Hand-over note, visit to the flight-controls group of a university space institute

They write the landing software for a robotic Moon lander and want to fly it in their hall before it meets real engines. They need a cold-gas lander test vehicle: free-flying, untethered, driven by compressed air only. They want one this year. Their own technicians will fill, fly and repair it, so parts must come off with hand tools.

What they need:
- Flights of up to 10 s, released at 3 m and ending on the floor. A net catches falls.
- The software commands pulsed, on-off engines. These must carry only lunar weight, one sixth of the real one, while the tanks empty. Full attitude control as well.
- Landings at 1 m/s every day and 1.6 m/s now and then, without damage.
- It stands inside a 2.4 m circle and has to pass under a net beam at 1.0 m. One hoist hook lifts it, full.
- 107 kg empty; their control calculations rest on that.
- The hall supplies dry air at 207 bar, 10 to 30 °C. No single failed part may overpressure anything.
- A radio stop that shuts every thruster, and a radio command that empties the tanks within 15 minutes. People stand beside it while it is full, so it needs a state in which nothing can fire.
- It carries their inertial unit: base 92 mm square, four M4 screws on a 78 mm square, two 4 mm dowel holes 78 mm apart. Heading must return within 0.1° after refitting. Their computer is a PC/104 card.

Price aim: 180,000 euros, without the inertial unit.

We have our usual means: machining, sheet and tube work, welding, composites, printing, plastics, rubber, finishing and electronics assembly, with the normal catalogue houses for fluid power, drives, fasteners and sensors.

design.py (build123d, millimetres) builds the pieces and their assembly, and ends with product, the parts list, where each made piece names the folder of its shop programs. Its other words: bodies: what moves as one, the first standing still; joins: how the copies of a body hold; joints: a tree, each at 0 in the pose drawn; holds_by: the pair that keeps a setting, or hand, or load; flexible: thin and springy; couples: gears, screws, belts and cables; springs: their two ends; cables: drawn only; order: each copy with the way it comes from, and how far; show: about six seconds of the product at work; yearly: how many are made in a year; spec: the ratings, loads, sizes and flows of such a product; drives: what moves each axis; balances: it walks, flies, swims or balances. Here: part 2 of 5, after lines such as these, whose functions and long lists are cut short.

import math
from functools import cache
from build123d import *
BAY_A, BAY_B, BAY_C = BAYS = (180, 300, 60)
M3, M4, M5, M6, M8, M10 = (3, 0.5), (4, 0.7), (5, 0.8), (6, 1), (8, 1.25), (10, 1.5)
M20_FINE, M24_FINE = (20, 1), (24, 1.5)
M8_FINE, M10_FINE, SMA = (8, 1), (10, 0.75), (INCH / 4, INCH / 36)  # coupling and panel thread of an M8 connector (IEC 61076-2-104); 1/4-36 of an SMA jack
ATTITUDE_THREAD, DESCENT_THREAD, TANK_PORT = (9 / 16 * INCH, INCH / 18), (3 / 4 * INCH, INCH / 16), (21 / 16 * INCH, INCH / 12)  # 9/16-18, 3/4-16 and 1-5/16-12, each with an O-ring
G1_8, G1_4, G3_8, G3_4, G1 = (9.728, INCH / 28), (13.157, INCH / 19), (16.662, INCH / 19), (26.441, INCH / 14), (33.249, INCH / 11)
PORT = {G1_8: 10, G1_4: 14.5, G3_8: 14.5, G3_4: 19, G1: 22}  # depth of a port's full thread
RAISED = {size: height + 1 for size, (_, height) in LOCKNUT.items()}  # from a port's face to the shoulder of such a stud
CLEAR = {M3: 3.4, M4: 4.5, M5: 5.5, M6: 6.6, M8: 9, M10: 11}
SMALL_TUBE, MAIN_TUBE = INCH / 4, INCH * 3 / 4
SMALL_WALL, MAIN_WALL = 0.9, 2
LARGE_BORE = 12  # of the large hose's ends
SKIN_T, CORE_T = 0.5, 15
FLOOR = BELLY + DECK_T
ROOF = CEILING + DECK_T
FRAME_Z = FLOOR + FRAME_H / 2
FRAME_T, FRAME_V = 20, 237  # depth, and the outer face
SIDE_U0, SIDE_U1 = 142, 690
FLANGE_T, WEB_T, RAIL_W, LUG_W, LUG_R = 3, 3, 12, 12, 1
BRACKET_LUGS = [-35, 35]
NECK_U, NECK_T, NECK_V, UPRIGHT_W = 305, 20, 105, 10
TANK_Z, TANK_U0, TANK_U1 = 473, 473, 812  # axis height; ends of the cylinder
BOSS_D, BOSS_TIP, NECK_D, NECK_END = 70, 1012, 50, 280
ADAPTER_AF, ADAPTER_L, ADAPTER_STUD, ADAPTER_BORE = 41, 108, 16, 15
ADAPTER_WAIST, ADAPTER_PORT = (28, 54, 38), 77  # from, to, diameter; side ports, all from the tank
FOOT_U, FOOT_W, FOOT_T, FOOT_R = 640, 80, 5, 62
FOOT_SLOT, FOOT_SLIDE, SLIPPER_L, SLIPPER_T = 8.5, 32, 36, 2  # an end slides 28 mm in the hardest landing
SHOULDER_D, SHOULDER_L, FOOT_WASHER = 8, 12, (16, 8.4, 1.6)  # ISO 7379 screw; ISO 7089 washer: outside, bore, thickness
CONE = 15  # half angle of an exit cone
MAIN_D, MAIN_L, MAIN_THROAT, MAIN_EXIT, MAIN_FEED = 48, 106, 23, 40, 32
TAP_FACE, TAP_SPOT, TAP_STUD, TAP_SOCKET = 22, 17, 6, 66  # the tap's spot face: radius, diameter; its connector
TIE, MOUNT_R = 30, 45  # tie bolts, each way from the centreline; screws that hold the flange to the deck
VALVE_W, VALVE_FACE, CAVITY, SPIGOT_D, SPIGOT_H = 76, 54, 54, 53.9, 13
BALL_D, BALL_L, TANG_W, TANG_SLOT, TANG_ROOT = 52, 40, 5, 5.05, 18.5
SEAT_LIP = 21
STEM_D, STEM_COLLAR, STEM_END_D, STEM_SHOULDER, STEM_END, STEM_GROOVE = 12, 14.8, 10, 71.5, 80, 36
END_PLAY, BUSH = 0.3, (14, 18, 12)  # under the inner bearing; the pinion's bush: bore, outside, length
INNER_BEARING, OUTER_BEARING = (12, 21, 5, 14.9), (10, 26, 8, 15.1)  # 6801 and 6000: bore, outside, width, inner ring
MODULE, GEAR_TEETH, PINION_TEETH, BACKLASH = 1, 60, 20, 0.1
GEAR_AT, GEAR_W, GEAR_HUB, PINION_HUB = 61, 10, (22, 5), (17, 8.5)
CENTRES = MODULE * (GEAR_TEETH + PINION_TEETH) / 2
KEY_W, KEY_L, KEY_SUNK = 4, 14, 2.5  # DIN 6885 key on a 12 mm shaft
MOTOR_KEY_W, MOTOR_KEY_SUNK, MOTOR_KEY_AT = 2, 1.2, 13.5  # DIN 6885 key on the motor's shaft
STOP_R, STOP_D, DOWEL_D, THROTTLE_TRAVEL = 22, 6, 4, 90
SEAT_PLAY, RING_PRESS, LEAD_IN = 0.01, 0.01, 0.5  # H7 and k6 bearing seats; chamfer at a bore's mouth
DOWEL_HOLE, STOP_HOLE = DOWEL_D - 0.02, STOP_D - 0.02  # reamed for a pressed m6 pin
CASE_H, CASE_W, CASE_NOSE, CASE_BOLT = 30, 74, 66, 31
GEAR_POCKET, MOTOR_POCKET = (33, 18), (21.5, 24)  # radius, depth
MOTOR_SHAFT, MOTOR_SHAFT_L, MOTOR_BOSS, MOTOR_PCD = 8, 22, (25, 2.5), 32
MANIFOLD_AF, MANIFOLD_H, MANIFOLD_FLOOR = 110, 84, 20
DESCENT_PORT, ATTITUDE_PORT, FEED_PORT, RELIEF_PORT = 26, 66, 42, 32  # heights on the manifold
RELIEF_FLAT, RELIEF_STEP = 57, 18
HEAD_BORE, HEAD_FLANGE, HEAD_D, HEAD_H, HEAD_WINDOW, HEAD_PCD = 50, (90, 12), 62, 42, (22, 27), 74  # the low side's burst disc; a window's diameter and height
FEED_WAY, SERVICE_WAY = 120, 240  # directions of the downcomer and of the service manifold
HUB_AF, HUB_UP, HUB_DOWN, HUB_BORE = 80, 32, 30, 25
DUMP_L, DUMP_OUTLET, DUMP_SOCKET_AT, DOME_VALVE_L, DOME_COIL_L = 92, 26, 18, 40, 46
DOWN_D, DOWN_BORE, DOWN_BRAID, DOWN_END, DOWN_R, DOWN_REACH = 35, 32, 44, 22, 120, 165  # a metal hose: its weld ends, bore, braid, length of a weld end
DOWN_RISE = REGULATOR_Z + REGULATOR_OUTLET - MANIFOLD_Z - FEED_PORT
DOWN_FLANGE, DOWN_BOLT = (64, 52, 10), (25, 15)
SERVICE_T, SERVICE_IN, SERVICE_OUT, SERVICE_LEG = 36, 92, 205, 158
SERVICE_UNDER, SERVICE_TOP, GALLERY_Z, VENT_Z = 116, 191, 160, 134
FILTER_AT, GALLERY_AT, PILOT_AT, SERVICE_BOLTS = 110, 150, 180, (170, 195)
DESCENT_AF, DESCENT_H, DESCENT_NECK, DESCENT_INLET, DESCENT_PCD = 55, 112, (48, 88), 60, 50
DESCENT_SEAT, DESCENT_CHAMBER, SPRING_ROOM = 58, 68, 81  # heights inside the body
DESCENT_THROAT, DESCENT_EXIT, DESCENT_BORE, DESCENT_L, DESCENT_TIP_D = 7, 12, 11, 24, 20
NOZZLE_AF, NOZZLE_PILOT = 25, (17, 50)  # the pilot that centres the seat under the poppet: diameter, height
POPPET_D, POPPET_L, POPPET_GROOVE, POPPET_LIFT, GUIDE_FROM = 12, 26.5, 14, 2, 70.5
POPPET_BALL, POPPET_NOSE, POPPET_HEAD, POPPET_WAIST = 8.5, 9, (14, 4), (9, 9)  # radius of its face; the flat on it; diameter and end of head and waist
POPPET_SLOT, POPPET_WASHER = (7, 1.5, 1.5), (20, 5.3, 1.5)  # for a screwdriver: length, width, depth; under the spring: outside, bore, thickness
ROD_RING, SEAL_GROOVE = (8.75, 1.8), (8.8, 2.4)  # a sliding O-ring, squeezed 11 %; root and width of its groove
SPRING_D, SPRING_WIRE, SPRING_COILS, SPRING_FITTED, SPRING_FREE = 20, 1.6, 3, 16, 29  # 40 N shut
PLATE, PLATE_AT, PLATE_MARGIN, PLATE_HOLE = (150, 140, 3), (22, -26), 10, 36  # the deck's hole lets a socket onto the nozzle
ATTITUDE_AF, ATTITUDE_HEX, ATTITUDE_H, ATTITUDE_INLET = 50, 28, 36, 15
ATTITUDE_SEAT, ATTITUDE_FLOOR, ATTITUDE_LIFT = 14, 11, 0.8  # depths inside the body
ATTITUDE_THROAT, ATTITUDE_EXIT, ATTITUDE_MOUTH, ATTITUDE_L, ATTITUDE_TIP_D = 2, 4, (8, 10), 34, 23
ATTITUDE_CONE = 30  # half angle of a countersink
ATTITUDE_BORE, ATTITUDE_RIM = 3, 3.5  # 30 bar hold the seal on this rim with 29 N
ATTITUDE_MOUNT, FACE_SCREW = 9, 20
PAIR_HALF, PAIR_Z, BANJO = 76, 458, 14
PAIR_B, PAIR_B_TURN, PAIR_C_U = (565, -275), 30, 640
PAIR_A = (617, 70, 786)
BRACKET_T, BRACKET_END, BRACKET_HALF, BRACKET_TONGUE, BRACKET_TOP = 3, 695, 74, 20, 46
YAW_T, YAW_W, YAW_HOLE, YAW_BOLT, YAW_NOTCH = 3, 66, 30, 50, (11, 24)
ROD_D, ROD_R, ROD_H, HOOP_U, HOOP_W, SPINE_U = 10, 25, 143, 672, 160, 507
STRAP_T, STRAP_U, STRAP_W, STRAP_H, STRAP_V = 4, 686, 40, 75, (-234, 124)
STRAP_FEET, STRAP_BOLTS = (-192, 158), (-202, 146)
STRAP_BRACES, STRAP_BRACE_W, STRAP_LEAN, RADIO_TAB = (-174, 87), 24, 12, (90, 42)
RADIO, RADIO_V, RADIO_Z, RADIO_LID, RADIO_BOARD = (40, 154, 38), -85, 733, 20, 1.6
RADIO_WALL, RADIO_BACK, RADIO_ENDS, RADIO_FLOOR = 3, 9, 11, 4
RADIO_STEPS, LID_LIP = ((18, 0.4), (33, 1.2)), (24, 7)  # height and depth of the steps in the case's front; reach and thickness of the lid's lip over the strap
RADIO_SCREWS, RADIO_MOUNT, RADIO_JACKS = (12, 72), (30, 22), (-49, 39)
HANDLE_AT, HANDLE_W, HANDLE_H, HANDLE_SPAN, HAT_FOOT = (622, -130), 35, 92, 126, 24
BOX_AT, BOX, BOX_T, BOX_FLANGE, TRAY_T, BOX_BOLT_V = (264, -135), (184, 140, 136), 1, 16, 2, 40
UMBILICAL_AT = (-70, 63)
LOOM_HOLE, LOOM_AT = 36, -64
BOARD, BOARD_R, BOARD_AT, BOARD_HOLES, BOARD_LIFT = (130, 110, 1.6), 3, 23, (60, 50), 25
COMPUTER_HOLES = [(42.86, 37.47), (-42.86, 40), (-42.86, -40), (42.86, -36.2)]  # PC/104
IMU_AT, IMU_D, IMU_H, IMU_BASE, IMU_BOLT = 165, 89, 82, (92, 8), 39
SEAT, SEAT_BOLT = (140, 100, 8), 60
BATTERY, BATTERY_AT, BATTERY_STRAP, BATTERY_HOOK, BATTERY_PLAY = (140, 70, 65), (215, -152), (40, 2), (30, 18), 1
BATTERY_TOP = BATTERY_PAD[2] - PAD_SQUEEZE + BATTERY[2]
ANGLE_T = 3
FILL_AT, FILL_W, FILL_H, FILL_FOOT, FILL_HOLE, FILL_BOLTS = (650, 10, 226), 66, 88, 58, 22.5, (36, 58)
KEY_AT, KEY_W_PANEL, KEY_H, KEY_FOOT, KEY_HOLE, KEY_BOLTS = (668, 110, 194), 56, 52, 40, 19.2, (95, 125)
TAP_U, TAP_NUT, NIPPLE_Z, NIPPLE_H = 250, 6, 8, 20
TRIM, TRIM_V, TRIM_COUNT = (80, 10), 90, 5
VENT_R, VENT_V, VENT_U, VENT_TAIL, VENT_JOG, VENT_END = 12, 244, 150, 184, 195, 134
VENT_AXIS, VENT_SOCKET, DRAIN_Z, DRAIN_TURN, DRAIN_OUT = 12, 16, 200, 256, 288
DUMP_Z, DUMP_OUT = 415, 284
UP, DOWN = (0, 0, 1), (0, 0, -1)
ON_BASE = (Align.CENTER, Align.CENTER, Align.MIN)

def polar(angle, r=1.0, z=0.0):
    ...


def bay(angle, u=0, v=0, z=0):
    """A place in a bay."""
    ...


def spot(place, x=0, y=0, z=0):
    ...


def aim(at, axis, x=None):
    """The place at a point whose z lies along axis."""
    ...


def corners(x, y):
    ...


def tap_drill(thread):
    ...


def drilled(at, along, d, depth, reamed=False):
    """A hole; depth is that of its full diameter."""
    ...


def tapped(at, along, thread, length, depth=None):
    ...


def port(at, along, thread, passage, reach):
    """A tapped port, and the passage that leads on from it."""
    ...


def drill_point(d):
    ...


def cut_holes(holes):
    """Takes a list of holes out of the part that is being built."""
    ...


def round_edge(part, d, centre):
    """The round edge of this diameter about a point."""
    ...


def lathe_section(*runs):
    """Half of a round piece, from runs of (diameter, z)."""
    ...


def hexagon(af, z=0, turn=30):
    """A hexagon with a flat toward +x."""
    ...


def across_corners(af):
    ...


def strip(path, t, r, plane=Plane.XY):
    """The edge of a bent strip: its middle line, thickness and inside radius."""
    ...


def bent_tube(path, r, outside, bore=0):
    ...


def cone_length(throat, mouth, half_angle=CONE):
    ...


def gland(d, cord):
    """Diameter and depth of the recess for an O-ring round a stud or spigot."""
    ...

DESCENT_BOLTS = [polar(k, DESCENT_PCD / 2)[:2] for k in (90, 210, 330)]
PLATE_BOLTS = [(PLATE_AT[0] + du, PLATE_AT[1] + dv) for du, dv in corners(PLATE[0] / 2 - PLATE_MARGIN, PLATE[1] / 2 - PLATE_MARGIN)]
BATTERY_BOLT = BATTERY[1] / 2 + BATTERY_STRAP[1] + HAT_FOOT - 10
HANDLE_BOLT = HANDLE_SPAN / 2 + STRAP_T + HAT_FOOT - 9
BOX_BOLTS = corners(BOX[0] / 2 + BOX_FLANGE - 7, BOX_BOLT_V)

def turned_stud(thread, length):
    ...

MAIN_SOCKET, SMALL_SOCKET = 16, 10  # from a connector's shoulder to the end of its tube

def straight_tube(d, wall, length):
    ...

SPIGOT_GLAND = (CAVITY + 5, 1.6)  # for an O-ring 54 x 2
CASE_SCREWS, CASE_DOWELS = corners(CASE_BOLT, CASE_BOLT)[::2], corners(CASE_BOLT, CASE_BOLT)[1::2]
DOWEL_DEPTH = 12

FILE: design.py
def make_throttle_ball():
    with BuildPart() as ball:
        Sphere(BALL_D / 2)
        Box(2 * BALL_D, 2 * BALL_D, BALL_L, mode=Mode.INTERSECT)
        Cylinder(MAIN_FEED / 2, BALL_D, mode=Mode.SUBTRACT)
        with Locations((TANG_ROOT - 0.5, 0, 0)):
            Box(BALL_D, BALL_D, TANG_SLOT, align=(Align.MIN, Align.CENTER, Align.CENTER), mode=Mode.SUBTRACT)  # the ball floats in this slot when shut
    return ball.part


SEAT_BACK = VALVE_W / 2 - SPIGOT_H
SEAT_FRONT = math.sqrt((BALL_D / 2) ** 2 - SEAT_LIP ** 2)


def make_ball_seat():
    with BuildPart() as seat:
        revolve(lathe_section([(MAIN_FEED, SEAT_FRONT), (SPIGOT_D, SEAT_FRONT), (SPIGOT_D, SEAT_BACK), (MAIN_FEED, SEAT_BACK)]), Axis.Z)
        Sphere(BALL_D / 2, mode=Mode.SUBTRACT)
    return seat.part


JOURNAL_D, GEAR_SEAT, TANG_END = STEM_D - 0.12, STEM_D - 0.02, BALL_D / 2 + 0.5
HUB_AT = GEAR_AT - GEAR_HUB[1]
KEY_MIDDLE = (HUB_AT + GEAR_AT + GEAR_W) / 2
STEM_OUTSIDE = [(JOURNAL_D - 1, TANG_ROOT), (JOURNAL_D, TANG_ROOT + 0.5), (JOURNAL_D, VALVE_FACE - INNER_BEARING[2]), (STEM_D + RING_PRESS, VALVE_FACE - INNER_BEARING[2] + 0.3), (STEM_D + RING_PRESS, VALVE_FACE),
                (STEM_COLLAR, VALVE_FACE), (STEM_COLLAR, HUB_AT), (GEAR_SEAT, HUB_AT), (GEAR_SEAT, STEM_SHOULDER - 0.3), (GEAR_SEAT - 0.6, STEM_SHOULDER),
                (STEM_END_D + RING_PRESS, STEM_SHOULDER), (STEM_END_D + RING_PRESS, STEM_END - 0.5), (STEM_END_D - 1, STEM_END)]


def seal_groove(z):
    """The groove of the O-ring in a 12 mm rod."""
    root, width = SEAL_GROOVE
    return lathe_section([(root, z), (2 * root, z), (2 * root, z + width), (root, z + width)])


def make_throttle_stem():
    with BuildPart() as stem:
        revolve(lathe_section([(0, TANG_ROOT)], STEM_OUTSIDE, [(0, STEM_END)]), Axis.Z)
        revolve(seal_groove(STEM_GROOVE), Axis.Z, mode=Mode.SUBTRACT)
        with Locations((0, (TANG_W + STEM_D) / 2, 0), (0, -(TANG_W + STEM_D) / 2, 0)):
            Box(2 * STEM_D, STEM_D, 2 * TANG_END, mode=Mode.SUBTRACT)
        with BuildSketch(Plane.YZ.offset(STEM_D / 2 - KEY_SUNK)):
            with Locations((0, KEY_MIDDLE)):
                SlotOverall(KEY_L, KEY_W, rotation=90)
        extrude(amount=STEM_D, mode=Mode.SUBTRACT)
    return stem.part


def spur_outline(teeth):
    """Involute teeth of 20 degrees, one of them on +x."""
    pitch = MODULE * teeth / 2
    base, root, tip = pitch * math.cos(math.radians(20)), pitch - 1.25 * MODULE, pitch + MODULE
    involute = lambda r: math.tan(math.acos(min(base / r, 1))) - math.acos(min(base / r, 1))
    half = lambda r: math.degrees((math.pi * MODULE / 2 - BACKLASH / 2) / (2 * pitch) + involute(pitch) - involute(r))
    foot, step = max(base, root), 360 / teeth
    with BuildSketch() as outline:
        with BuildLine():
            for k in range(teeth):
                on = lambda r, side: polar(k * step + side * half(r), r)[:2]
                for side in (-1, 1):
                    if foot > root:
                        Line(on(root, side), on(foot, side))
                    ThreePointArc(on(foot, side), on(pitch, side), on(tip, side))
                ThreePointArc(on(tip, -1), on(tip, 0), on(tip, 1))
                Line(on(root, 1), polar((k + 1) * step - half(root), root)[:2])
        make_face()
    return outline.sketch


KEYWAY_TO = STEM_D / 2 + KEY_W - KEY_SUNK + 0.3


def make_throttle_gear():
    with BuildPart() as gear:
        extrude(spur_outline(GEAR_TEETH), amount=GEAR_W)
        Cylinder(GEAR_HUB[0] / 2, 2 * GEAR_HUB[1])
        with BuildSketch():
            Circle(STEM_D / 2)
            Rectangle(KEYWAY_TO, KEY_W, align=(Align.MIN, Align.CENTER))
            SlotArc(CenterArc((0, 0), STOP_R, 180 - THROTTLE_TRAVEL, THROTTLE_TRAVEL, mode=Mode.PRIVATE), STOP_D + 0.6)  # the stop pin runs here
        extrude(amount=GEAR_W, both=True, mode=Mode.SUBTRACT)
    return gear.part


PINION_SCREW = tapped((-PINION_HUB[0] / 2, 0, GEAR_W + PINION_HUB[1] / 2), (1, 0, 0), M5, 6.5, 7.8)
PINION_TOP, PINION_END, PINION_JOURNAL = GEAR_W + PINION_HUB[1], VALVE_FACE - BUSH[2] + 1 - GEAR_AT, BUSH[0] - 0.08  # the bush closes as it is pressed in
PINION_BORE = drilled((0, 0, PINION_TOP), DOWN, MOTOR_SHAFT, PINION_TOP - PINION_END + 2, reamed=True)
PINION_KEYWAY = MOTOR_SHAFT / 2 + MOTOR_KEY_W - MOTOR_KEY_SUNK + 0.2
PINION_TAIL = [(PINION_JOURNAL - 2 * LEAD_IN, PINION_END), (PINION_JOURNAL, PINION_END + LEAD_IN), (PINION_JOURNAL, 0)]


def make_throttle_pinion():
    """A key carries its torque, and the set screw only places it. Its journal takes two thirds of the tooth load off the gear motor's shaft."""
    with BuildPart() as pinion:
        extrude(spur_outline(PINION_TEETH), amount=GEAR_W)
        revolve(lathe_section([(0, PINION_END)], PINION_TAIL, [(PINION_HUB[0], 0), (PINION_HUB[0], PINION_TOP), (0, PINION_TOP)]), Axis.Z)
        with BuildSketch():
            Rectangle(PINION_KEYWAY, MOTOR_KEY_W, align=(Align.MIN, Align.CENTER))
        extrude(amount=PINION_BORE["depth"], both=True, mode=Mode.SUBTRACT)
        cut_holes([PINION_BORE, PINION_SCREW])
    return pinion.part


MOTOR_SCREWS = [(CENTRES + x, y) for x, y, _ in (polar(k, MOTOR_PCD / 2) for k in range(45, 360, 90))]
CASE_HOLES = [
    *[drilled((x, y, 0), UP, CLEAR[M5], CASE_H + 1) for x, y in CASE_SCREWS],
    *[drilled((x, y, 0), UP, DOWEL_D + 0.05, DOWEL_DEPTH, reamed=True) for x, y in CASE_DOWELS],
    *[drilled((x, y, MOTOR_POCKET[1]), UP, CLEAR[M4], CASE_H - MOTOR_POCKET[1] + 1) for x, y in MOTOR_SCREWS],
]
BEARING_FLOOR = STEM_SHOULDER + OUTER_BEARING[2] - VALVE_FACE


def make_gear_case():
    """A cup over the gears: it carries the motor and the stem's outer bearing."""
    with BuildPart() as case:
        with BuildSketch():
            with Locations(((CASE_NOSE - VALVE_W / 2) / 2, 0)):
                RectangleRounded(CASE_NOSE + VALVE_W / 2, CASE_W, 5)
        extrude(amount=CASE_H)
        Cylinder(*GEAR_POCKET, align=ON_BASE, mode=Mode.SUBTRACT)
        Cylinder((OUTER_BEARING[1] + SEAT_PLAY) / 2, BEARING_FLOOR, align=ON_BASE, mode=Mode.SUBTRACT)  # seat of a 6000 bearing
        Hole(OUTER_BEARING[3] / 2 + 2)
        with Locations((CENTRES, 0, 0)):
            Cylinder(*MOTOR_POCKET, align=ON_BASE, mode=Mode.SUBTRACT)
            Hole(MOTOR_BOSS[0] / 2 + 0.05)
        cut_holes(CASE_HOLES)
        chamfer(round_edge(case, OUTER_BEARING[1], (0, 0, GEAR_POCKET[1])) + round_edge(case, MOTOR_BOSS[0] + 0.1, (CENTRES, 0, CASE_H)), LEAD_IN)
    return case.part


# ---------------------------------------------------------------- centre column

def face_port(af, way, z, thread, passage):
    """A port in a face of a hexagon, drilled on to its middle."""
    return port(polar(way, af / 2, z), polar(way, -1), thread, passage, af / 2 - 8)


MANIFOLD_BAR = math.ceil(across_corners(MANIFOLD_AF))
MANIFOLD_OUTSIDE = [(SPIGOT_D - 2, -SPIGOT_H), (SPIGOT_D, 1 - SPIGOT_H), (SPIGOT_D, 0), (MANIFOLD_BAR, 0), (MANIFOLD_BAR, MANIFOLD_H - 3), (MANIFOLD_AF, MANIFOLD_H)]
MANIFOLD_INSIDE = [(SPIGOT_GLAND[0], MANIFOLD_H), (SPIGOT_GLAND[0], MANIFOLD_H - SPIGOT_GLAND[1]), (CAVITY, MANIFOLD_H - SPIGOT_GLAND[1]), (CAVITY, MANIFOLD_FLOOR), (MAIN_FEED, MANIFOLD_FLOOR), (MAIN_FEED, -SPIGOT_H)]
HEAD_BOLTS = [polar(k, HEAD_PCD / 2)[:2] for k in range(30, 360, 60)]
MANIFOLD_HOLES = [
    *[tapped((x, y, 0), UP, M6, 14, 16) for x, y in corners(TIE, TIE)],
    *[tapped((x, y, MANIFOLD_H), DOWN, M6, 15) for x, y in HEAD_BOLTS],
    *[hole for a in BAYS for hole in face_port(MANIFOLD_AF, a, DESCENT_PORT, G3_8, LARGE_BORE) + face_port(MANIFOLD_AF, a, ATTITUDE_PORT, G1_8, 6)],
    *face_port(MANIFOLD_AF, 0, ATTITUDE_PORT, G1_4, 6),
    *face_port(2 * RELIEF_FLAT, 270, RELIEF_PORT, G1_4, 8),
    *[tapped(spot(bay(FEED_WAY, MANIFOLD_AF / 2, y, FEED_PORT + z)), polar(FEED_WAY, -1), M5, 12) for y, z in corners(*DOWN_BOLT)],
]
FEED_BORE, FEED_DEPTH = DOWN_BORE, MANIFOLD_AF / 2 - 15


def make_low_manifold():
    """Shares the regulated air between the throttle below it and six hoses; the burst head closes its top."""
    with BuildPart() as manifold:
        extrude(hexagon(MANIFOLD_AF, -SPIGOT_H), amount=SPIGOT_H + MANIFOLD_H)
        revolve(lathe_section(MANIFOLD_OUTSIDE, MANIFOLD_INSIDE), Axis.Z, mode=Mode.INTERSECT)
        with Locations((0, -RELIEF_FLAT, RELIEF_STEP)):
            Box(MANIFOLD_AF, MANIFOLD_AF, MANIFOLD_H, align=(Align.CENTER, Align.MAX, Align.MIN), mode=Mode.SUBTRACT)
        with Locations(aim(polar(FEED_WAY, MANIFOLD_AF / 2, FEED_PORT), polar(FEED_WAY, -1))):
            Cylinder(FEED_BORE / 2, FEED_DEPTH, align=ON_BASE, mode=Mode.SUBTRACT)
        cut_holes(MANIFOLD_HOLES)
    return manifold.part


HUB_BAR = math.ceil(across_corners(HUB_AF))
HUB_OUTSIDE = [(HUB_AF - 1, -HUB_DOWN), (HUB_BAR, 4 - HUB_DOWN), (HUB_BAR, HUB_UP - 4), (HUB_AF - 1, HUB_UP)]
HUB_THREAD, HUB_STEP, HUB_FLOOR = HUB_UP - PORT[G1], HUB_UP - PORT[G1] - 4, -8
HUB_INSIDE = [(G1[0], HUB_UP), (G1[0], HUB_THREAD), (tap_drill(G1), HUB_THREAD), (tap_drill(G1), HUB_STEP), (HUB_BORE, HUB_STEP), (HUB_BORE, HUB_FLOOR), (0, HUB_FLOOR - drill_point(HUB_BORE))]
HUB_RELIEF = tapped((0, 0, -HUB_DOWN), UP, G1_4, PORT[G1_4], HUB_DOWN + HUB_FLOOR)
HUB_HOLES = [*[hole for a in BAYS for hole in face_port(HUB_AF, a, 0, G3_4, ADAPTER_BORE)], *face_port(HUB_AF, SERVICE_WAY, 0, G1_8, 5), *face_port(HUB_AF, 0, 0, G1_4, 6)]


def make_hub():
    """Joins the three tanks at 20.7 MPa. It hangs on their tubes, so neither the thrust nor the deck's flexing reaches them."""
    with BuildPart() as hub:
        extrude(hexagon(HUB_AF, -HUB_DOWN), amount=HUB_DOWN + HUB_UP)
        revolve(lathe_section([(0, -HUB_DOWN)], HUB_OUTSIDE, HUB_INSIDE), Axis.Z, mode=Mode.INTERSECT)
        cut_holes([HUB_RELIEF, *HUB_HOLES])
    return hub.part


DOWN_PATH = [(1, 0, 0), (DOWN_REACH, 0, 0), (DOWN_REACH, 0, DOWN_RISE), (1, 0, DOWN_RISE)]
FLANGE_GROOVE = (39.6, 45.2, 1.6)  # inside, outside and depth, for an O-ring 40 x 2
FLANGE_HOLES = [drilled((x, y, 0), UP, CLEAR[M5], DOWN_FLANGE[2] + 1) for x, y in corners(*DOWN_BOLT)]


def make_downcomer():
    """It flexes to the height at which the regulator's and the isolation valve's studs have been locked."""
    braided = [(DOWN_END, 0, 0), *DOWN_PATH[1:3], (DOWN_END, 0, DOWN_RISE)]
    with BuildPart() as hose:
        add(bent_tube(braided, DOWN_R, DOWN_BRAID, DOWN_BORE))
        with Locations(*[aim(end, (1, 0, 0)) for end in (DOWN_PATH[0], DOWN_PATH[-1])]):
            add(straight_tube(DOWN_D, (DOWN_D - DOWN_BORE) / 2, DOWN_END - DOWN_PATH[0][0]))
    return hose.part


def make_downcomer_flange():
    with BuildPart() as flange:
        with BuildSketch():
            RectangleRounded(*DOWN_FLANGE[:2], 6)
            Circle(DOWN_D / 2 + 0.1, mode=Mode.SUBTRACT)
        extrude(amount=DOWN_FLANGE[2])
        with BuildSketch():
            Circle(FLANGE_GROOVE[1] / 2)
            Circle(FLANGE_GROOVE[0] / 2, mode=Mode.SUBTRACT)
        extrude(amount=FLANGE_GROOVE[2], mode=Mode.SUBTRACT)
        cut_holes(FLANGE_HOLES)
    return flange.part


SERVICE_HOLES = [
    *port((FILTER_AT, 0, SERVICE_TOP), DOWN, G1_4, 8, SERVICE_TOP - GALLERY_Z + 2),
    *port((FILTER_AT, 0, SERVICE_UNDER), UP, G1_4, 8, GALLERY_Z - SERVICE_UNDER),
    *port((GALLERY_AT, 0, SERVICE_TOP), DOWN, G1_8, 6, SERVICE_TOP - GALLERY_Z),
    *port((SERVICE_OUT, 0, GALLERY_Z), (-1, 0, 0), G1_8, 8, SERVICE_OUT - GALLERY_AT + 4),
    *port((PILOT_AT, 0, SERVICE_TOP), DOWN, G1_8, 6, SERVICE_TOP - VENT_Z + 2),
    *port((PILOT_AT, SERVICE_T / 2, VENT_Z), (0, -1, 0), G1_8, 6, SERVICE_T / 2),
    *[tapped((x, 0, 0), UP, M6, 16) for x in SERVICE_BOLTS],
]


def make_service_manifold():
    """One drilling leads the fill up into the filter. The gallery, apart from it, takes filtered air to the pilot regulator and the vent."""
    with BuildPart() as block:
        with BuildSketch(Plane.XZ) as outline:
            Polygon((SERVICE_LEG, 0), (SERVICE_OUT, 0), (SERVICE_OUT, SERVICE_TOP), (SERVICE_IN, SERVICE_TOP), (SERVICE_IN, SERVICE_UNDER), (SERVICE_LEG, SERVICE_UNDER), align=None)
            fillet([v for v in outline.vertices() if v.X == SERVICE_LEG and v.Y > 0], 12)
            with Locations(((SERVICE_LEG + SERVICE_OUT) / 2, SERVICE_UNDER / 2 + 10)):
                RectangleRounded(SERVICE_OUT - SERVICE_LEG - 16, SERVICE_UNDER - 36, 10, mode=Mode.SUBTRACT)
        extrude(amount=SERVICE_T / 2, both=True)
        cut_holes(SERVICE_HOLES)
    return block.part


TAP_TUBE_L = TAP_U - SMALL_SOCKET - TAP_FACE - TAP_SOCKET
JUMPER_L = 2 * (PAIR_HALF - ATTITUDE_INLET - SMALL_SOCKET)
BURST_DROP = 11
VENT_FROM = (NECK_END - ADAPTER_PORT, SMALL_SOCKET, TANK_Z - ADAPTER_AF / 2 - RAISED[G1_8] - BURST_DROP)
VENT_PATH = [VENT_FROM, (VENT_FROM[0], VENT_V, VENT_FROM[2]), (VENT_U, VENT_V, VENT_FROM[2]), (VENT_U, VENT_V, VENT_JOG), (VENT_TAIL, VENT_V, VENT_JOG), (VENT_TAIL, VENT_V, VENT_END)]
DRAIN_FROM = (PILOT_AT, SERVICE_T / 2 + RAISED[G1_8] + VENT_AXIS)
DRAIN_PATH = [(*DRAIN_FROM, FLOOR + VENT_Z - VENT_SOCKET), (*DRAIN_FROM, DRAIN_Z), (DRAIN_TURN, 0, DRAIN_Z), (DRAIN_OUT, 0, DRAIN_Z), (DRAIN_OUT, 0, VENT_END)]
DUMP_FROM = HUB_AF / 2 + RAISED[G1_4] + DUMP_OUTLET
DUMP_PATH = [(DUMP_FROM, 0, TANK_Z - DUMP_SOCKET_AT), (DUMP_FROM, 0, DUMP_Z), (DUMP_OUT, 0, DUMP_Z), (DUMP_OUT, 0, VENT_END)]
LINK_SIDE, LINK_DROP, LINK_START = 60, 70, HUB_AF / 2 + BANJO
LINK_PATH = [(LINK_START, 0, -SMALL_SOCKET), (LINK_START, 0, -LINK_DROP), (FILTER_AT, LINK_SIDE, -LINK_DROP), (FILTER_AT, LINK_SIDE, 0), (FILTER_AT, SMALL_SOCKET, 0)]
GALLERY_PATH = [(FILTER_AT + SMALL_SOCKET, 0, 0), (GALLERY_AT, 0, 0), (GALLERY_AT, 0, FLOOR + SERVICE_TOP + SMALL_SOCKET - TANK_Z)]


def make_link_tube():
    """From the hub to the filter; it hangs in a loop, as the deck under the filter flexes half a millimetre with the thrust."""
    return bent_tube(LINK_PATH, VENT_R, SMALL_TUBE, SMALL_TUBE - 2 * SMALL_WALL)


def make_gallery_tube():
    """From the filter's clean side down to the gallery."""
    return bent_tube(GALLERY_PATH, VENT_R, SMALL_TUBE, SMALL_TUBE - 2 * SMALL_WALL)


def make_drain_tube():
    """Leads the vent's air out between two inner posts, and down past the deck."""
    return bent_tube(DRAIN_PATH, VENT_R, SMALL_TUBE, SMALL_TUBE - 2 * SMALL_WALL)


def make_dump_tube():
    """Leads the dump valve's air out between the posts farthest from the key, and down past the deck"""
    return bent_tube(DUMP_PATH, VENT_R, SMALL_TUBE, SMALL_TUBE - 2 * SMALL_WALL)


def make_tap_tube():
    return straight_tube(SMALL_TUBE, SMALL_WALL, TAP_TUBE_L)


def make_jumper_tube():
    return straight_tube(SMALL_TUBE, SMALL_WALL, JUMPER_L)


def make_vent_tube():
    return bent_tube(VENT_PATH, VENT_R, SMALL_TUBE, SMALL_TUBE - 2 * SMALL_WALL)


# ---------------------------------------------------------------- descent thrusters, from the top of the deck

NOZZLE_BAR = math.ceil(across_corners(NOZZLE_AF))
DESCENT_BAR = math.ceil(across_corners(DESCENT_AF))
DESCENT_GLAND, DESCENT_STUD, SOLENOID_STUD = gland(DESCENT_THREAD[0], 1.8), 14, 10
DESCENT_OUTSIDE = [(DESCENT_BAR, 0), (DESCENT_BAR, DESCENT_NECK[1] - 3), (DESCENT_NECK[0], DESCENT_NECK[1]), (DESCENT_NECK[0], DESCENT_H - 1), (DESCENT_NECK[0] - 2, DESCENT_H)]
DESCENT_FROM_BELOW = tapped((0, 0, 0), UP, DESCENT_THREAD, DESCENT_STUD + 3)
DESCENT_PILOT = drilled((0, 0, 0), UP, NOZZLE_PILOT[0], DESCENT_CHAMBER, reamed=True)
TEST_WAY, GUIDE_MOUTH, GUIDE_LEAD = 120, 16, 30
DESCENT_HOLES = [
    tapped((-DESCENT_AF / 2, 0, DESCENT_INLET), (1, 0, 0), G3_8, PORT[G3_8], DESCENT_AF / 2 - 2),
    *face_port(DESCENT_AF, TEST_WAY, DESCENT_INLET, G1_8, 4),
    *[tapped((x, y, 0), UP, M5, 13) for x, y in DESCENT_BOLTS],
]


def make_descent_body():
    """The poppet's guide and the seat of the nozzle's pilot are reamed in line. The poppet goes in from below, where a cone leads its O-ring in."""
    room, thread = tap_drill(M24_FINE), DESCENT_H - SOLENOID_STUD - 2
    with BuildPart() as body:
        extrude(hexagon(DESCENT_AF), amount=DESCENT_H)
        inside = [(M24_FINE[0], DESCENT_H), (M24_FINE[0], thread), (room, thread), (room, SPRING_ROOM), (POPPET_D + 2 * LEAD_IN, SPRING_ROOM), (POPPET_D, SPRING_ROOM - 3 * LEAD_IN),
                  (POPPET_D, GUIDE_FROM), (GUIDE_MOUTH, GUIDE_FROM - cone_length(POPPET_D, GUIDE_MOUTH, GUIDE_LEAD)), (GUIDE_MOUTH, DESCENT_GLAND[1]), (DESCENT_GLAND[0], DESCENT_GLAND[1]), (DESCENT_GLAND[0], 0)]
        revolve(lathe_section(DESCENT_OUTSIDE, inside), Axis.Z, mode=Mode.INTERSECT)
        cut_holes([DESCENT_FROM_BELOW, DESCENT_PILOT, *DESCENT_HOLES])
    return body.part


def nozzle_outside(tip_d, length, flats, thread, stud_l, spigot_d, seat, rim, pilot=None):
    """From the exit up: barrel, spanner flats, stud, pilot (diameter, height), and the spigot that ends in the valve's seat."""
    root = [(pilot[0], stud_l), pilot, (spigot_d, pilot[1] + 2)] if pilot else [(spigot_d, stud_l)]
    return [(tip_d - 1, -length), (tip_d, 0.5 - length), (tip_d, -flats), (NOZZLE_AF, -flats), (NOZZLE_BAR, 1 - flats), (NOZZLE_BAR, -1), (NOZZLE_AF, 0),
            *[(d, -z) for d, z in reversed(turned_stud(thread, stud_l))], *root, (spigot_d, seat - (spigot_d - rim) / 2), (rim, seat)]


def nozzle_inside(bore, seat, throat, mouth, length, half_angle=CONE):
    """From the seat down: chamber, throat and exit cone."""
    waist = cone_length(throat, mouth, half_angle) - length
    return [(bore, seat), (bore, waist + 1.5 + drill_point(bore - throat)), (throat, waist + 1.5), (throat, waist), (mouth, -length)]


POPPET_RUN, SEAT_CONE, ARMATURE_STUD = POPPET_D - 0.08, 1, 10
BALL_CENTRE = POPPET_BALL * math.sin(math.radians(45))  # the poppet's round face shuts in the middle of a 90 degree cone, on a circle of this radius
CONE_FOOT = DESCENT_SEAT - BALL_CENTRE + DESCENT_BORE / 2
DESCENT_NOZZLE = (nozzle_outside(DESCENT_TIP_D, DESCENT_L, 10, DESCENT_THREAD, DESCENT_STUD, 14.5, CONE_FOOT + SEAT_CONE, 14, (NOZZLE_PILOT[0] - 0.04, NOZZLE_PILOT[1])),
                  [(DESCENT_BORE + 2 * SEAT_CONE, CONE_FOOT + SEAT_CONE), *nozzle_inside(DESCENT_BORE, CONE_FOOT, DESCENT_THROAT, DESCENT_EXIT, DESCENT_L)])


def thruster_nozzle(outside, inside):
    with BuildPart() as nozzle:
        extrude(hexagon(NOZZLE_AF, outside[0][1]), amount=outside[-1][1] - outside[0][1])
        revolve(lathe_section(outside, inside), Axis.Z, mode=Mode.INTERSECT)
    return nozzle.part


def make_descent_nozzle():
    return thruster_nozzle(*DESCENT_NOZZLE)


POPPET_FACE = [(d, BALL_CENTRE - math.sqrt(POPPET_BALL ** 2 - (d / 2) ** 2)) for d in (POPPET_NOSE, POPPET_HEAD[0])]
POPPET_STEM = [POPPET_HEAD, (POPPET_WAIST[0], POPPET_HEAD[1]), POPPET_WAIST, (POPPET_RUN, POPPET_WAIST[1]), (POPPET_RUN, POPPET_L - LEAD_IN), (POPPET_RUN - 2 * LEAD_IN, POPPET_L)]

POPPET_TIP, POPPET_TOP = POPPET_FACE[0][1], DESCENT_SEAT + POPPET_L + POPPET_WASHER[2]
POPPET_HOLES = [tapped((0, 0, POPPET_L), DOWN, M5, ARMATURE_STUD), drilled((0, 0, POPPET_L), DOWN, 2.5, POPPET_L - POPPET_TIP + 1)]


def make_poppet():
    """From the circle on which it shuts. Its seal has that diameter and it is drilled through, so 30 bar lift it with only 10 N.
    Its round face beds 0.7 mm wide under the 850 N of a closing blow, at 44 MPa, and rests at 10 MPa"""
    with BuildPart() as poppet:
        with BuildSketch(Plane.XZ):
            with BuildLine():
                nose, rim = [(d / 2, z) for d, z in POPPET_FACE]
                ThreePointArc(nose, (BALL_CENTRE, 0), rim)
                Polyline(rim, *[(d / 2, z) for d, z in POPPET_STEM], (0, POPPET_L), (0, POPPET_TIP), nose)
            make_face()
        revolve(axis=Axis.Z)
        revolve(seal_groove(POPPET_GROOVE), Axis.Z, mode=Mode.SUBTRACT)
        with BuildSketch(Plane.XY.offset(POPPET_TIP)):
            SlotOverall(*POPPET_SLOT[:2])
        extrude(amount=POPPET_SLOT[2], mode=Mode.SUBTRACT)
        cut_holes(POPPET_HOLES)
    return poppet.part


def make_poppet_spring():
    return straight_tube(SPRING_D, SPRING_WIRE, SPRING_FITTED)


def make_thrust_plate():
    with BuildPart() as plate:
        with BuildSketch():
            with Locations(PLATE_AT):
                RectangleRounded(*PLATE[:2], 6)
            Circle(DESCENT_TIP_D / 2 + 1, mode=Mode.SUBTRACT)
            with Locations(*DESCENT_BOLTS, *PLATE_BOLTS):
                Circle(CLEAR[M5] / 2, mode=Mode.SUBTRACT)
        extrude(amount=PLATE[2])
    return plate.part


# ---------------------------------------------------------------- attitude thrusters; z = 0 is the face that the nozzle screws into

ATTITUDE_BAR = math.ceil(across_corners(ATTITUDE_AF))
ATTITUDE_GLAND, ATTITUDE_STUD, COIL_STUD = gland(ATTITUDE_THREAD[0], 1.8), 9, 8
ATTITUDE_OUTSIDE = [(ATTITUDE_AF - 2, 0), (ATTITUDE_AF - 1, 0.5), (ATTITUDE_AF - 1, 2), (ATTITUDE_BAR, 5), (ATTITUDE_BAR, ATTITUDE_HEX - 3), (ATTITUDE_AF - 1, ATTITUDE_HEX), (ATTITUDE_AF - 1, ATTITUDE_H - 0.5), (ATTITUDE_AF - 2, ATTITUDE_H)]
ATTITUDE_HOLES = [
    *[hole for way in (120, 240) for hole in face_port(ATTITUDE_AF, way, ATTITUDE_INLET, G1_8, 5)],
    *[tapped((ATTITUDE_AF / 2, y, ATTITUDE_INLET), (-1, 0, 0), M4, 8) for y in (ATTITUDE_MOUNT, -ATTITUDE_MOUNT)],
    *[tapped((0, y, 0), UP, M4, 7) for y in (FACE_SCREW, -FACE_SCREW)],
]
ATTITUDE_JET = nozzle_inside(ATTITUDE_BORE, ATTITUDE_SEAT, ATTITUDE_THROAT, ATTITUDE_EXIT, ATTITUDE_L - ATTITUDE_MOUTH[1], ATTITUDE_CONE)
ATTITUDE_NOZZLE = (nozzle_outside(ATTITUDE_TIP_D, ATTITUDE_L, 9, ATTITUDE_THREAD, ATTITUDE_STUD, 8, ATTITUDE_SEAT, ATTITUDE_RIM),
                   [*ATTITUDE_JET, (ATTITUDE_MOUTH[0], ATTITUDE_MOUTH[1] - ATTITUDE_L), (ATTITUDE_MOUTH[0], -ATTITUDE_L)])


def make_attitude_body():
    room, thread = tap_drill(M20_FINE), ATTITUDE_H - COIL_STUD - 2
    with BuildPart() as body:
        extrude(hexagon(ATTITUDE_AF), amount=ATTITUDE_H)
        inside = [(M20_FINE[0], ATTITUDE_H), (M20_FINE[0], thread), (room, thread), (room, ATTITUDE_FLOOR), (ATTITUDE_THREAD[0], ATTITUDE_FLOOR), (ATTITUDE_THREAD[0], ATTITUDE_GLAND[1]), (ATTITUDE_GLAND[0], ATTITUDE_GLAND[1]), (ATTITUDE_GLAND[0], 0)]
        revolve(lathe_section(ATTITUDE_OUTSIDE, inside), Axis.Z, mode=Mode.INTERSECT)
        cut_holes(ATTITUDE_HOLES)
    return body.part


def make_attitude_nozzle():
    return thruster_nozzle(*ATTITUDE_NOZZLE)


BRACKET_V = -FRAME_V - BRACKET_T / 2
BRACKET_BOLTS = [(SIDE_U1 - RAIL_W / 2, FRAME_Z + dz) for dz in BRACKET_LUGS]
PAIR_SCREWS = corners(ATTITUDE_MOUNT, PAIR_HALF - ATTITUDE_INLET)
PAIR_B_PLACE = Pos(*PAIR_B, PAIR_Z) * Rot(0, 0, 90 + PAIR_B_TURN)
PAIR_C_PLACE = Pos(PAIR_C_U, -FRAME_V - BRACKET_T - ATTITUDE_AF / 2, PAIR_Z) * Rot(0, 0, 90)
PAIR_A_PLACE = aim(PAIR_A, (0, 1, 0), DOWN)
TONGUE_TIP = spot(PAIR_B_PLACE, (ATTITUDE_AF + BRACKET_T) / 2, BRACKET_TONGUE)[:2]
CRANKED_PATH = [(BRACKET_END, BRACKET_V), (TONGUE_TIP[0] + (BRACKET_V - TONGUE_TIP[1]) / math.tan(math.radians(PAIR_B_TURN)), BRACKET_V), TONGUE_TIP]
BRACKET_STEP = 596


def bracket_holes(pair):
    return [*[drilled((u, -FRAME_V, z), (0, -1, 0), CLEAR[M5], BRACKET_T + 1) for u, z in BRACKET_BOLTS],
            *[drilled(spot(pair, ATTITUDE_AF / 2, y, z), Vector(spot(pair, 1)) - pair.position, CLEAR[M4], BRACKET_T + 1) for y, z in PAIR_SCREWS]]


def make_cranked_bracket():
    """Carries the upright pair outside bay B."""
    with BuildPart() as bracket:
        extrude(strip(CRANKED_PATH, BRACKET_T, BRACKET_T, Plane.XY.offset(PAIR_Z)), amount=BRACKET_HALF, both=True)
        with Locations((BRACKET_STEP, BRACKET_V, PAIR_Z + BRACKET_TOP)):
            Box(BRACKET_END, 2 * BRACKET_T, BRACKET_HALF, align=(Align.MIN, Align.CENTER, Align.MIN), mode=Mode.SUBTRACT)
        cut_holes(bracket_holes(PAIR_B_PLACE))
    return bracket.part


def make_flat_bracket():
    """Carries the upright pair outside bay C."""
    start = PAIR_C_U - BRACKET_TONGUE
    with BuildPart() as bracket:
        with BuildSketch(Plane.XZ.offset(FRAME_V)):
            with Locations(((start + BRACKET_END) / 2, PAIR_Z)):
                RectangleRounded(BRACKET_END - start, 2 * BRACKET_HALF, 4)
        extrude(amount=BRACKET_T)
        cut_holes(bracket_holes(PAIR_C_PLACE))
    return bracket.part


YAW_AXIS = PAIR_A[2] - ROOF
YAW_PATH = [(s * (PAIR_HALF + YAW_T / 2), z) for s, z in ((-1, YAW_AXIS + YAW_W / 2), (-1, YAW_T / 2), (1, YAW_T / 2), (1, YAW_AXIS + YAW_W / 2))]


def make_yaw_bracket():
    with BuildPart() as bracket:
        extrude(strip(YAW_PATH, YAW_T, YAW_T, Plane.YZ), amount=YAW_W / 2, both=True)
        with BuildSketch(Plane.XZ.shift_origin((0, 0, YAW_AXIS))):
            Circle(YAW_HOLE / 2)
            with Locations((FACE_SCREW, 0), (-FACE_SCREW, 0), *corners(YAW_W / 2 - 6, YAW_W / 2 - 6)):
                Circle(CLEAR[M4] / 2)
        extrude(amount=2 * PAIR_HALF, both=True, mode=Mode.SUBTRACT)
        with Locations((-YAW_W / 2, -PAIR_HALF, YAW_AXIS + YAW_W / 2)):
            Box(2 * YAW_NOTCH[0], 4 * YAW_T, 2 * YAW_NOTCH[1], mode=Mode.SUBTRACT)  # lets the hose by
        cut_holes([drilled((0, y, 0), UP, CLEAR[M5], YAW_T + 1) for y in (YAW_BOLT, -YAW_BOLT)])
    return bracket.part


HOOP_PATH = [(0, -HOOP_W / 2, 0), (0, -HOOP_W / 2, ROD_H), (0, HOOP_W / 2, ROD_H), (0, HOOP_W / 2, 0)]
SPINE_PATH = [(0, 0, 0), (0, 0, ROD_H), (HOOP_U - SPINE_U - ROD_D / 2, 0, ROD_H)]
HOOP_HOLES = [tapped(end, UP, M5, 12) for end in (HOOP_PATH[0], HOOP_PATH[-1])]
SPINE_HOLES = [tapped(SPINE_PATH[0], UP, M5, 12)]


def make_guard_hoop():
    with BuildPart() as hoop:
        add(bent_tube(HOOP_PATH, ROD_R, ROD_D))
        cut_holes(HOOP_HOLES)
    return hoop.part


def make_guard_spine():
    with BuildPart() as spine:
        add(bent_tube(SPINE_PATH, ROD_R, ROD_D))
        cut_holes(SPINE_HOLES)
    return spine.part


# ---------------------------------------------------------------- straps, brackets and boxes

def hat_path(span, height, t):
    """Middle line of a strap over something span wide and height high."""
    side, top = (span + t) / 2, height + t / 2
    toe = span / 2 + t + HAT_FOOT
    return [(-toe, t / 2), (-side, t / 2), (-side, top), (side, top), (side, t / 2), (toe, t / 2)]


def hat_strap(path, t, width, bolt):
    with BuildPart() as strap:
        extrude(strip(path, t, t, Plane.YZ), amount=width / 2, both=True)
        cut_holes([drilled((0, y, 0), UP, CLEAR[M5], t + 1) for y in (bolt, -bolt)])
    return strap.part


HANDLE_PATH = hat_path(HANDLE_SPAN, HANDLE_H - STRAP_T, STRAP_T)
BATTERY_PATH = hat_path(BATTERY[1] + BATTERY_PLAY, BATTERY_TOP, BATTERY_STRAP[1])
BATTERY_HOOKS = [(s * (BATTERY[0] + BATTERY_PLAY + BATTERY_STRAP[1]) / 2, BATTERY_TOP + BATTERY_STRAP[1] / 2 - drop) for s, drop in ((-1, BATTERY_HOOK[1]), (-1, 0), (1, 0), (1, BATTERY_HOOK[1]))]


def make_handle():
    return hat_strap(HANDLE_PATH, STRAP_T, HANDLE_W, HANDLE_BOLT)


def make_battery_strap():
    """A strap across the battery, with an arm that hooks over each of its ends"""
    width, t = BATTERY_STRAP
    with BuildPart() as strap:
        add(hat_strap(BATTERY_PATH, t, width, BATTERY_BOLT))
        extrude(strip(BATTERY_HOOKS, t, t, Plane.XZ), amount=BATTERY_HOOK[0] / 2, both=True)
    return strap.part


STRAP_PATH = [(STRAP_FEET[0], STRAP_T / 2), (STRAP_V[0], STRAP_T / 2), (STRAP_V[0], STRAP_H - STRAP_T / 2), (STRAP_V[1], STRAP_H - STRAP_T / 2), (STRAP_V[1], STRAP_T / 2), (STRAP_FEET[1], STRAP_T / 2)]
TAB_FACE, TAB_ROOT = STRAP_W / 2 + 2 * STRAP_T, STRAP_H - 2 * STRAP_T  # outer face of the tabs, and where their bends end
STRAP_TABS = [*[(v, STRAP_BRACE_W, 0, STRAP_LEAN) for v in STRAP_BRACES], (RADIO_V, RADIO_TAB[0], STRAP_H - RADIO_TAB[1], 0)]  # middle, width, lower edge, lean
RADIO_BOLTS = [(RADIO_V + dv, RADIO_Z + RADIO_MOUNT[1] - ROOF) for dv in (RADIO_MOUNT[0], -RADIO_MOUNT[0])]
DRIVER_HOLE = 9


def make_radio_strap():
    """A bridge with two braces and the radio's tab folded down from its front edge."""
    with BuildPart() as strap:
        extrude(strip(STRAP_PATH, STRAP_T, STRAP_T, Plane.YZ), amount=STRAP_W / 2, both=True)
        for v, width, low, lean in STRAP_TABS:
            with BuildSketch(Plane.XZ.offset(-v).shift_origin((STRAP_W / 2, v, TAB_ROOT))):
                Circle(2 * STRAP_T)
                Circle(STRAP_T, mode=Mode.SUBTRACT)
                Rectangle(2 * STRAP_T, 2 * STRAP_T, align=Align.MIN, mode=Mode.INTERSECT)
            extrude(amount=width / 2, both=True)
            with BuildSketch(Plane.YZ.offset(TAB_FACE - STRAP_T)):
                Polygon((v - width / 2 + lean, low), (v + width / 2 + lean, low), (v + width / 2, TAB_ROOT), (v - width / 2, TAB_ROOT), align=None)
            extrude(amount=STRAP_T)
        cut_holes([drilled((0, v, 0), UP, CLEAR[M5], STRAP_T + 1) for v in STRAP_BOLTS])
        cut_holes([drilled((0, STRAP_BOLTS[0], STRAP_H), DOWN, DRIVER_HOLE, STRAP_T + 1)])
        cut_holes([drilled((TAB_FACE, v, z), (-1, 0, 0), CLEAR[M4], STRAP_T + 1) for v, z in RADIO_BOLTS])
    return strap.part


RADIO_ROOM = (RADIO[0] - RADIO_WALL - RADIO_BACK, RADIO[1] - 2 * RADIO_ENDS)
RADIO_ROOM_AT = (RADIO_BACK - RADIO_WALL) / 2
RADIO_TOP_HOLES = [*[tapped((x, y, RADIO[2]), DOWN, M3, 10) for x, y in corners(*RADIO_SCREWS)], *[tapped((0, y, RADIO_FLOOR), DOWN, size, RADIO_FLOOR + 2) for y, size in zip(RADIO_JACKS, (M10_FINE, SMA))]]
RADIO_BACK_HOLES = [tapped((-RADIO[0] / 2, y, RADIO_MOUNT[1]), (1, 0, 0), M4, RADIO_BACK + 2) for y in (RADIO_MOUNT[0], -RADIO_MOUNT[0])]
LID_HOLES = [drilled((x, y, 0), UP, CLEAR[M3], RADIO_LID + 1) for x, y in corners(*RADIO_SCREWS)]


def make_radio_case():
    with BuildPart() as case:
        with BuildSketch():
            RectangleRounded(*RADIO[:2], 2)
        extrude(amount=RADIO[2])
        with BuildSketch(Plane.XY.offset(RADIO_FLOOR)):
            with Locations((RADIO_ROOM_AT, 0)):
                RectangleRounded(*RADIO_ROOM, 7)
        extrude(amount=RADIO[2], mode=Mode.SUBTRACT)
        for z, depth in RADIO_STEPS:
            with Locations((RADIO[0] / 2 - depth, 0, z)):
                Box(*RADIO, align=(Align.MIN, Align.CENTER, Align.MIN), mode=Mode.SUBTRACT)
        cut_holes(RADIO_TOP_HOLES + RADIO_BACK_HOLES)
    return case.part


def make_radio_lid():
    with BuildPart() as lid:
        with BuildSketch():
            RectangleRounded(*RADIO[:2], 2)
        extrude(amount=RADIO_LID)
        with BuildSketch(Plane.XY.offset(RADIO_LID)):
            with Locations((-LID_LIP[0] / 2, 0)):
                RectangleRounded(RADIO[0] + LID_LIP[0], RADIO[1], 2)
        extrude(amount=-LID_LIP[1])
        with BuildSketch():
            RectangleRounded(RADIO[0] - 2 * RADIO_WALL, RADIO_ROOM[1], 7)
        extrude(amount=RADIO_LID - RADIO_WALL, mode=Mode.SUBTRACT)
        cut_holes(LID_HOLES)
    return lid.part


BOARD_POSTS = [(BOARD_AT + x, y) for x, y in corners(*BOARD_HOLES)]
COMPUTER_POSTS = [(BOARD_AT + x, y) for x, y in COMPUTER_HOLES]
STANDOFF_D = 4.2  # self-clinching M3 standoff
GROMMET_HOLE, GROMMET_Z, BOX_GAP = 8, 20, 0.3


def make_avionics_tray():
    with BuildPart() as tray:
        with BuildSketch():
            RectangleRounded(BOX[0] + 2 * BOX_FLANGE, BOX[1], 3)
            with Locations(*BOX_BOLTS):
                Circle(CLEAR[M4] / 2, mode=Mode.SUBTRACT)
            with Locations(*BOARD_POSTS, *COMPUTER_POSTS):
                Circle(STANDOFF_D / 2, mode=Mode.SUBTRACT)
            with Locations((LOOM_AT, 0)):
                Circle(LOOM_HOLE / 2, mode=Mode.SUBTRACT)
            with Locations((NECK_U - BOX_AT[0], -NECK_V - BOX_AT[1])):
                Circle(6, mode=Mode.SUBTRACT)  # clears the neck frame's screw
        extrude(amount=TRAY_T)
    return tray.part


BOX_TOP = (BOX[0] - 4 * BOX_T - 2 * BOX_GAP, BOX[1] - 4 * BOX_T - 2 * BOX_GAP)  # lengths of the bends round the top
BOX_ACROSS = [(s * (BOX[1] - BOX_T) / 2, z) for s, z in ((-1, 0), (-1, BOX[2] - BOX_T / 2), (1, BOX[2] - BOX_T / 2), (1, 0))]
BOX_ALONG = [(-BOX[0] / 2 - BOX_FLANGE, BOX_T / 2), *[(s * (BOX[0] - BOX_T) / 2, z) for s, z in ((-1, BOX_T / 2), (-1, BOX[2] - BOX_T / 2), (1, BOX[2] - BOX_T / 2), (1, BOX_T / 2))], (BOX[0] / 2 + BOX_FLANGE, BOX_T / 2)]


def make_avionics_cover():
    """Four walls folded down from the top; the end walls have flanges, one side a hole for the inertial unit's cable, and the other one for the umbilical."""
    with BuildPart() as cover:
        extrude(strip(BOX_ALONG, BOX_T, BOX_T, Plane.XZ), amount=BOX_TOP[1] / 2, both=True)
        extrude(strip(BOX_ACROSS, BOX_T, BOX_T, Plane.YZ), amount=BOX_TOP[0] / 2, both=True)
        cut_holes([drilled((LOOM_AT, BOX[1] / 2, GROMMET_Z), (0, -1, 0), GROMMET_HOLE, BOX_T + 1)])
        cut_holes([drilled((UMBILICAL_AT[0], -BOX[1] / 2, UMBILICAL_AT[1]), (0, 1, 0), KEY_HOLE, BOX_T + 1)])
        cut_holes([drilled((x, y, 0), UP, CLEAR[M4], BOX_T + 1) for x, y in BOX_BOLTS])
    return cover.part


def make_driver_board():
    with BuildPart() as board:
        with BuildSketch():
            RectangleRounded(*BOARD[:2], BOARD_R)
            with Locations(*corners(*BOARD_HOLES)):
                Circle(1.6, mode=Mode.SUBTRACT)
        extrude(amount=BOARD[2])
    return board.part


IMU_DOWELS = [(0, IMU_BOLT), (0, -IMU_BOLT)]
SEAT_HOLES = [
    *[drilled((x, 0, SEAT[2]), DOWN, CLEAR[M5], SEAT[2] + 1) for x in (SEAT_BOLT, -SEAT_BOLT)],
    *[tapped((x, y, SEAT[2]), DOWN, M4, SEAT[2] + 2) for x, y in corners(IMU_BOLT, IMU_BOLT)],
    *[drilled((x, y, SEAT[2]), DOWN, DOWEL_HOLE, SEAT[2] + 2, reamed=True) for x, y in IMU_DOWELS],
]


def make_inertial_seat():
    """Flat within 0.05, with a round dowel and a diamond pin"""
    with BuildPart() as seat:
        with BuildSketch():
            RectangleRounded(*SEAT[:2], 8)
            Circle(IMU_D / 3, mode=Mode.SUBTRACT)
        extrude(amount=SEAT[2])
        cut_holes(SEAT_HOLES)
    return seat.part


FILL_PATH = [(ANGLE_T / 2, FILL_H), (ANGLE_T / 2, ANGLE_T / 2), (FILL_FOOT, ANGLE_T / 2)]
GUSSET = [(2 * ANGLE_T, 2 * ANGLE_T + 1), (FILL_FOOT, 2 * ANGLE_T + 1), (FILL_FOOT, 22), (26, FILL_H), (2 * ANGLE_T, FILL_H)]
FILL_SCREWS = [(FOOT_U - FILL_AT[0], v - FILL_AT[1]) for v in FILL_BOLTS]


def make_fill_bracket():
    """An angle for the fill coupling, with a gusset folded from its outer edge."""
    with BuildPart() as bracket:
        extrude(strip(FILL_PATH, ANGLE_T, ANGLE_T, Plane.YZ), amount=FILL_W / 2, both=True)
        with BuildSketch(Plane.XY.offset(GUSSET[0][1]).shift_origin((FILL_W / 2, 2 * ANGLE_T, GUSSET[0][1]))):
            Circle(2 * ANGLE_T)
            Circle(ANGLE_T, mode=Mode.SUBTRACT)
            Rectangle(2 * ANGLE_T, 2 * ANGLE_T, align=(Align.MIN, Align.MAX), mode=Mode.INTERSECT)
        extrude(amount=FILL_H - GUSSET[0][1])
        with BuildSketch(Plane.YZ.offset(FILL_W / 2 + ANGLE_T)):
            Polygon(*GUSSET, align=None)
            with Locations((30, 36)):
                Circle(7, mode=Mode.SUBTRACT)
        extrude(amount=ANGLE_T)
        cut_holes([drilled((0, 0, FILL_AT[2] - FLOOR), (0, 1, 0), FILL_HOLE, ANGLE_T + 1), *[drilled((x, y, 0), UP, CLEAR[M5], ANGLE_T + 1) for x, y in FILL_SCREWS]])
    return bracket.part


KEY_PATH = [(-ANGLE_T / 2, KEY_H), (-ANGLE_T / 2, ANGLE_T / 2), (-KEY_FOOT, ANGLE_T / 2)]
KEY_SCREWS = [(FOOT_U - KEY_AT[0], v - KEY_AT[1]) for v in KEY_BOLTS]


def make_key_bracket():
    with BuildPart() as bracket:
        extrude(strip(KEY_PATH, ANGLE_T, ANGLE_T, Plane.XZ), amount=KEY_W_PANEL / 2, both=True)
        cut_holes([drilled((0, 0, KEY_AT[2] - FLOOR), (-1, 0, 0), KEY_HOLE, ANGLE_T + 1), *[drilled((x, y, 0), UP, CLEAR[M5], ANGLE_T + 1) for x, y in KEY_SCREWS]])
    return bracket.part


def make_trim_weight():
    """Brings the mass centre onto the thrust line"""
    with BuildPart() as weight:
        Cylinder(TRIM[0] / 2, TRIM[1], align=ON_BASE)
        Hole(CLEAR[M8] / 2)
    return weight.part


# ---------------------------------------------------------------- standard parts

@cache
def make_cap_screw(thread, length):
    """ISO 4762."""
    d = thread[0]
    head, key = {3: (5.5, 2.5), 4: (7, 3), 5: (8.5, 4), 6: (10, 5), 8: (13, 6)}[d]
    with BuildPart() as screw:
        revolve(lathe_section([(0, -length), (0.8 * d, -length), (d, 0.1 * d - length), (d, 0), (head, 0), (head, 0.9 * d), (head - 0.2 * d, d), (0, d)]), Axis.Z)
        extrude(hexagon(key, 0.45 * d), amount=d, mode=Mode.SUBTRACT)
    return screw.part


SHOULDER_THREAD = 11
WAVE_FITTED = SHOULDER_L - SKIN_T - SLIPPER_T - FOOT_T - FOOT_WASHER[2]


def make_shoulder_screw():
    """ISO 7379; the end of its shoulder is on z = 0."""
    shank = [(0, -SHOULDER_THREAD), (4.8, -SHOULDER_THREAD), (M6[0], 0.6 - SHOULDER_THREAD), (M6[0], -2.6), (4.6, -2), (4.6, 0)]
    with BuildPart() as screw:
        revolve(lathe_section(shank, [(SHOULDER_D - 0.03, 0), (SHOULDER_D - 0.03, SHOULDER_L), (13, SHOULDER_L), (13, SHOULDER_L + 5), (12, SHOULDER_L + 5.5), (0, SHOULDER_L + 5.5)]), Axis.Z)
        extrude(hexagon(4, SHOULDER_L + 2.2), amount=4, mode=Mode.SUBTRACT)
    return screw.part


def make_washer(outside, bore, t):
    return straight_tube(outside, (outside - bore) / 2, t)


def make_wave_spring():
    """Keeps a foot's end on its slipper in flight, and lets it rock there; its waves are left off"""
    return make_washer(12, SHOULDER_D + 0.3, WAVE_FITTED)


def make_set_screw(thread, length):
    """ISO 4026."""
    d = thread[0]
    with BuildPart() as screw:
        revolve(lathe_section([(0, -length), (0.8 * d, -length), (d, 0.1 * d - length), (d, 0), (0, 0)]), Axis.Z)
        extrude(hexagon(d / 2), amount=-d / 2, mode=Mode.SUBTRACT)
    return screw.part


@cache
def make_dowel(length, d=DOWEL_D):
    with BuildPart() as dowel:
        Cylinder(d / 2, length, align=ON_BASE)
        chamfer(dowel.edges().filter_by(GeomType.CIRCLE), 0.4)
    return dowel.part
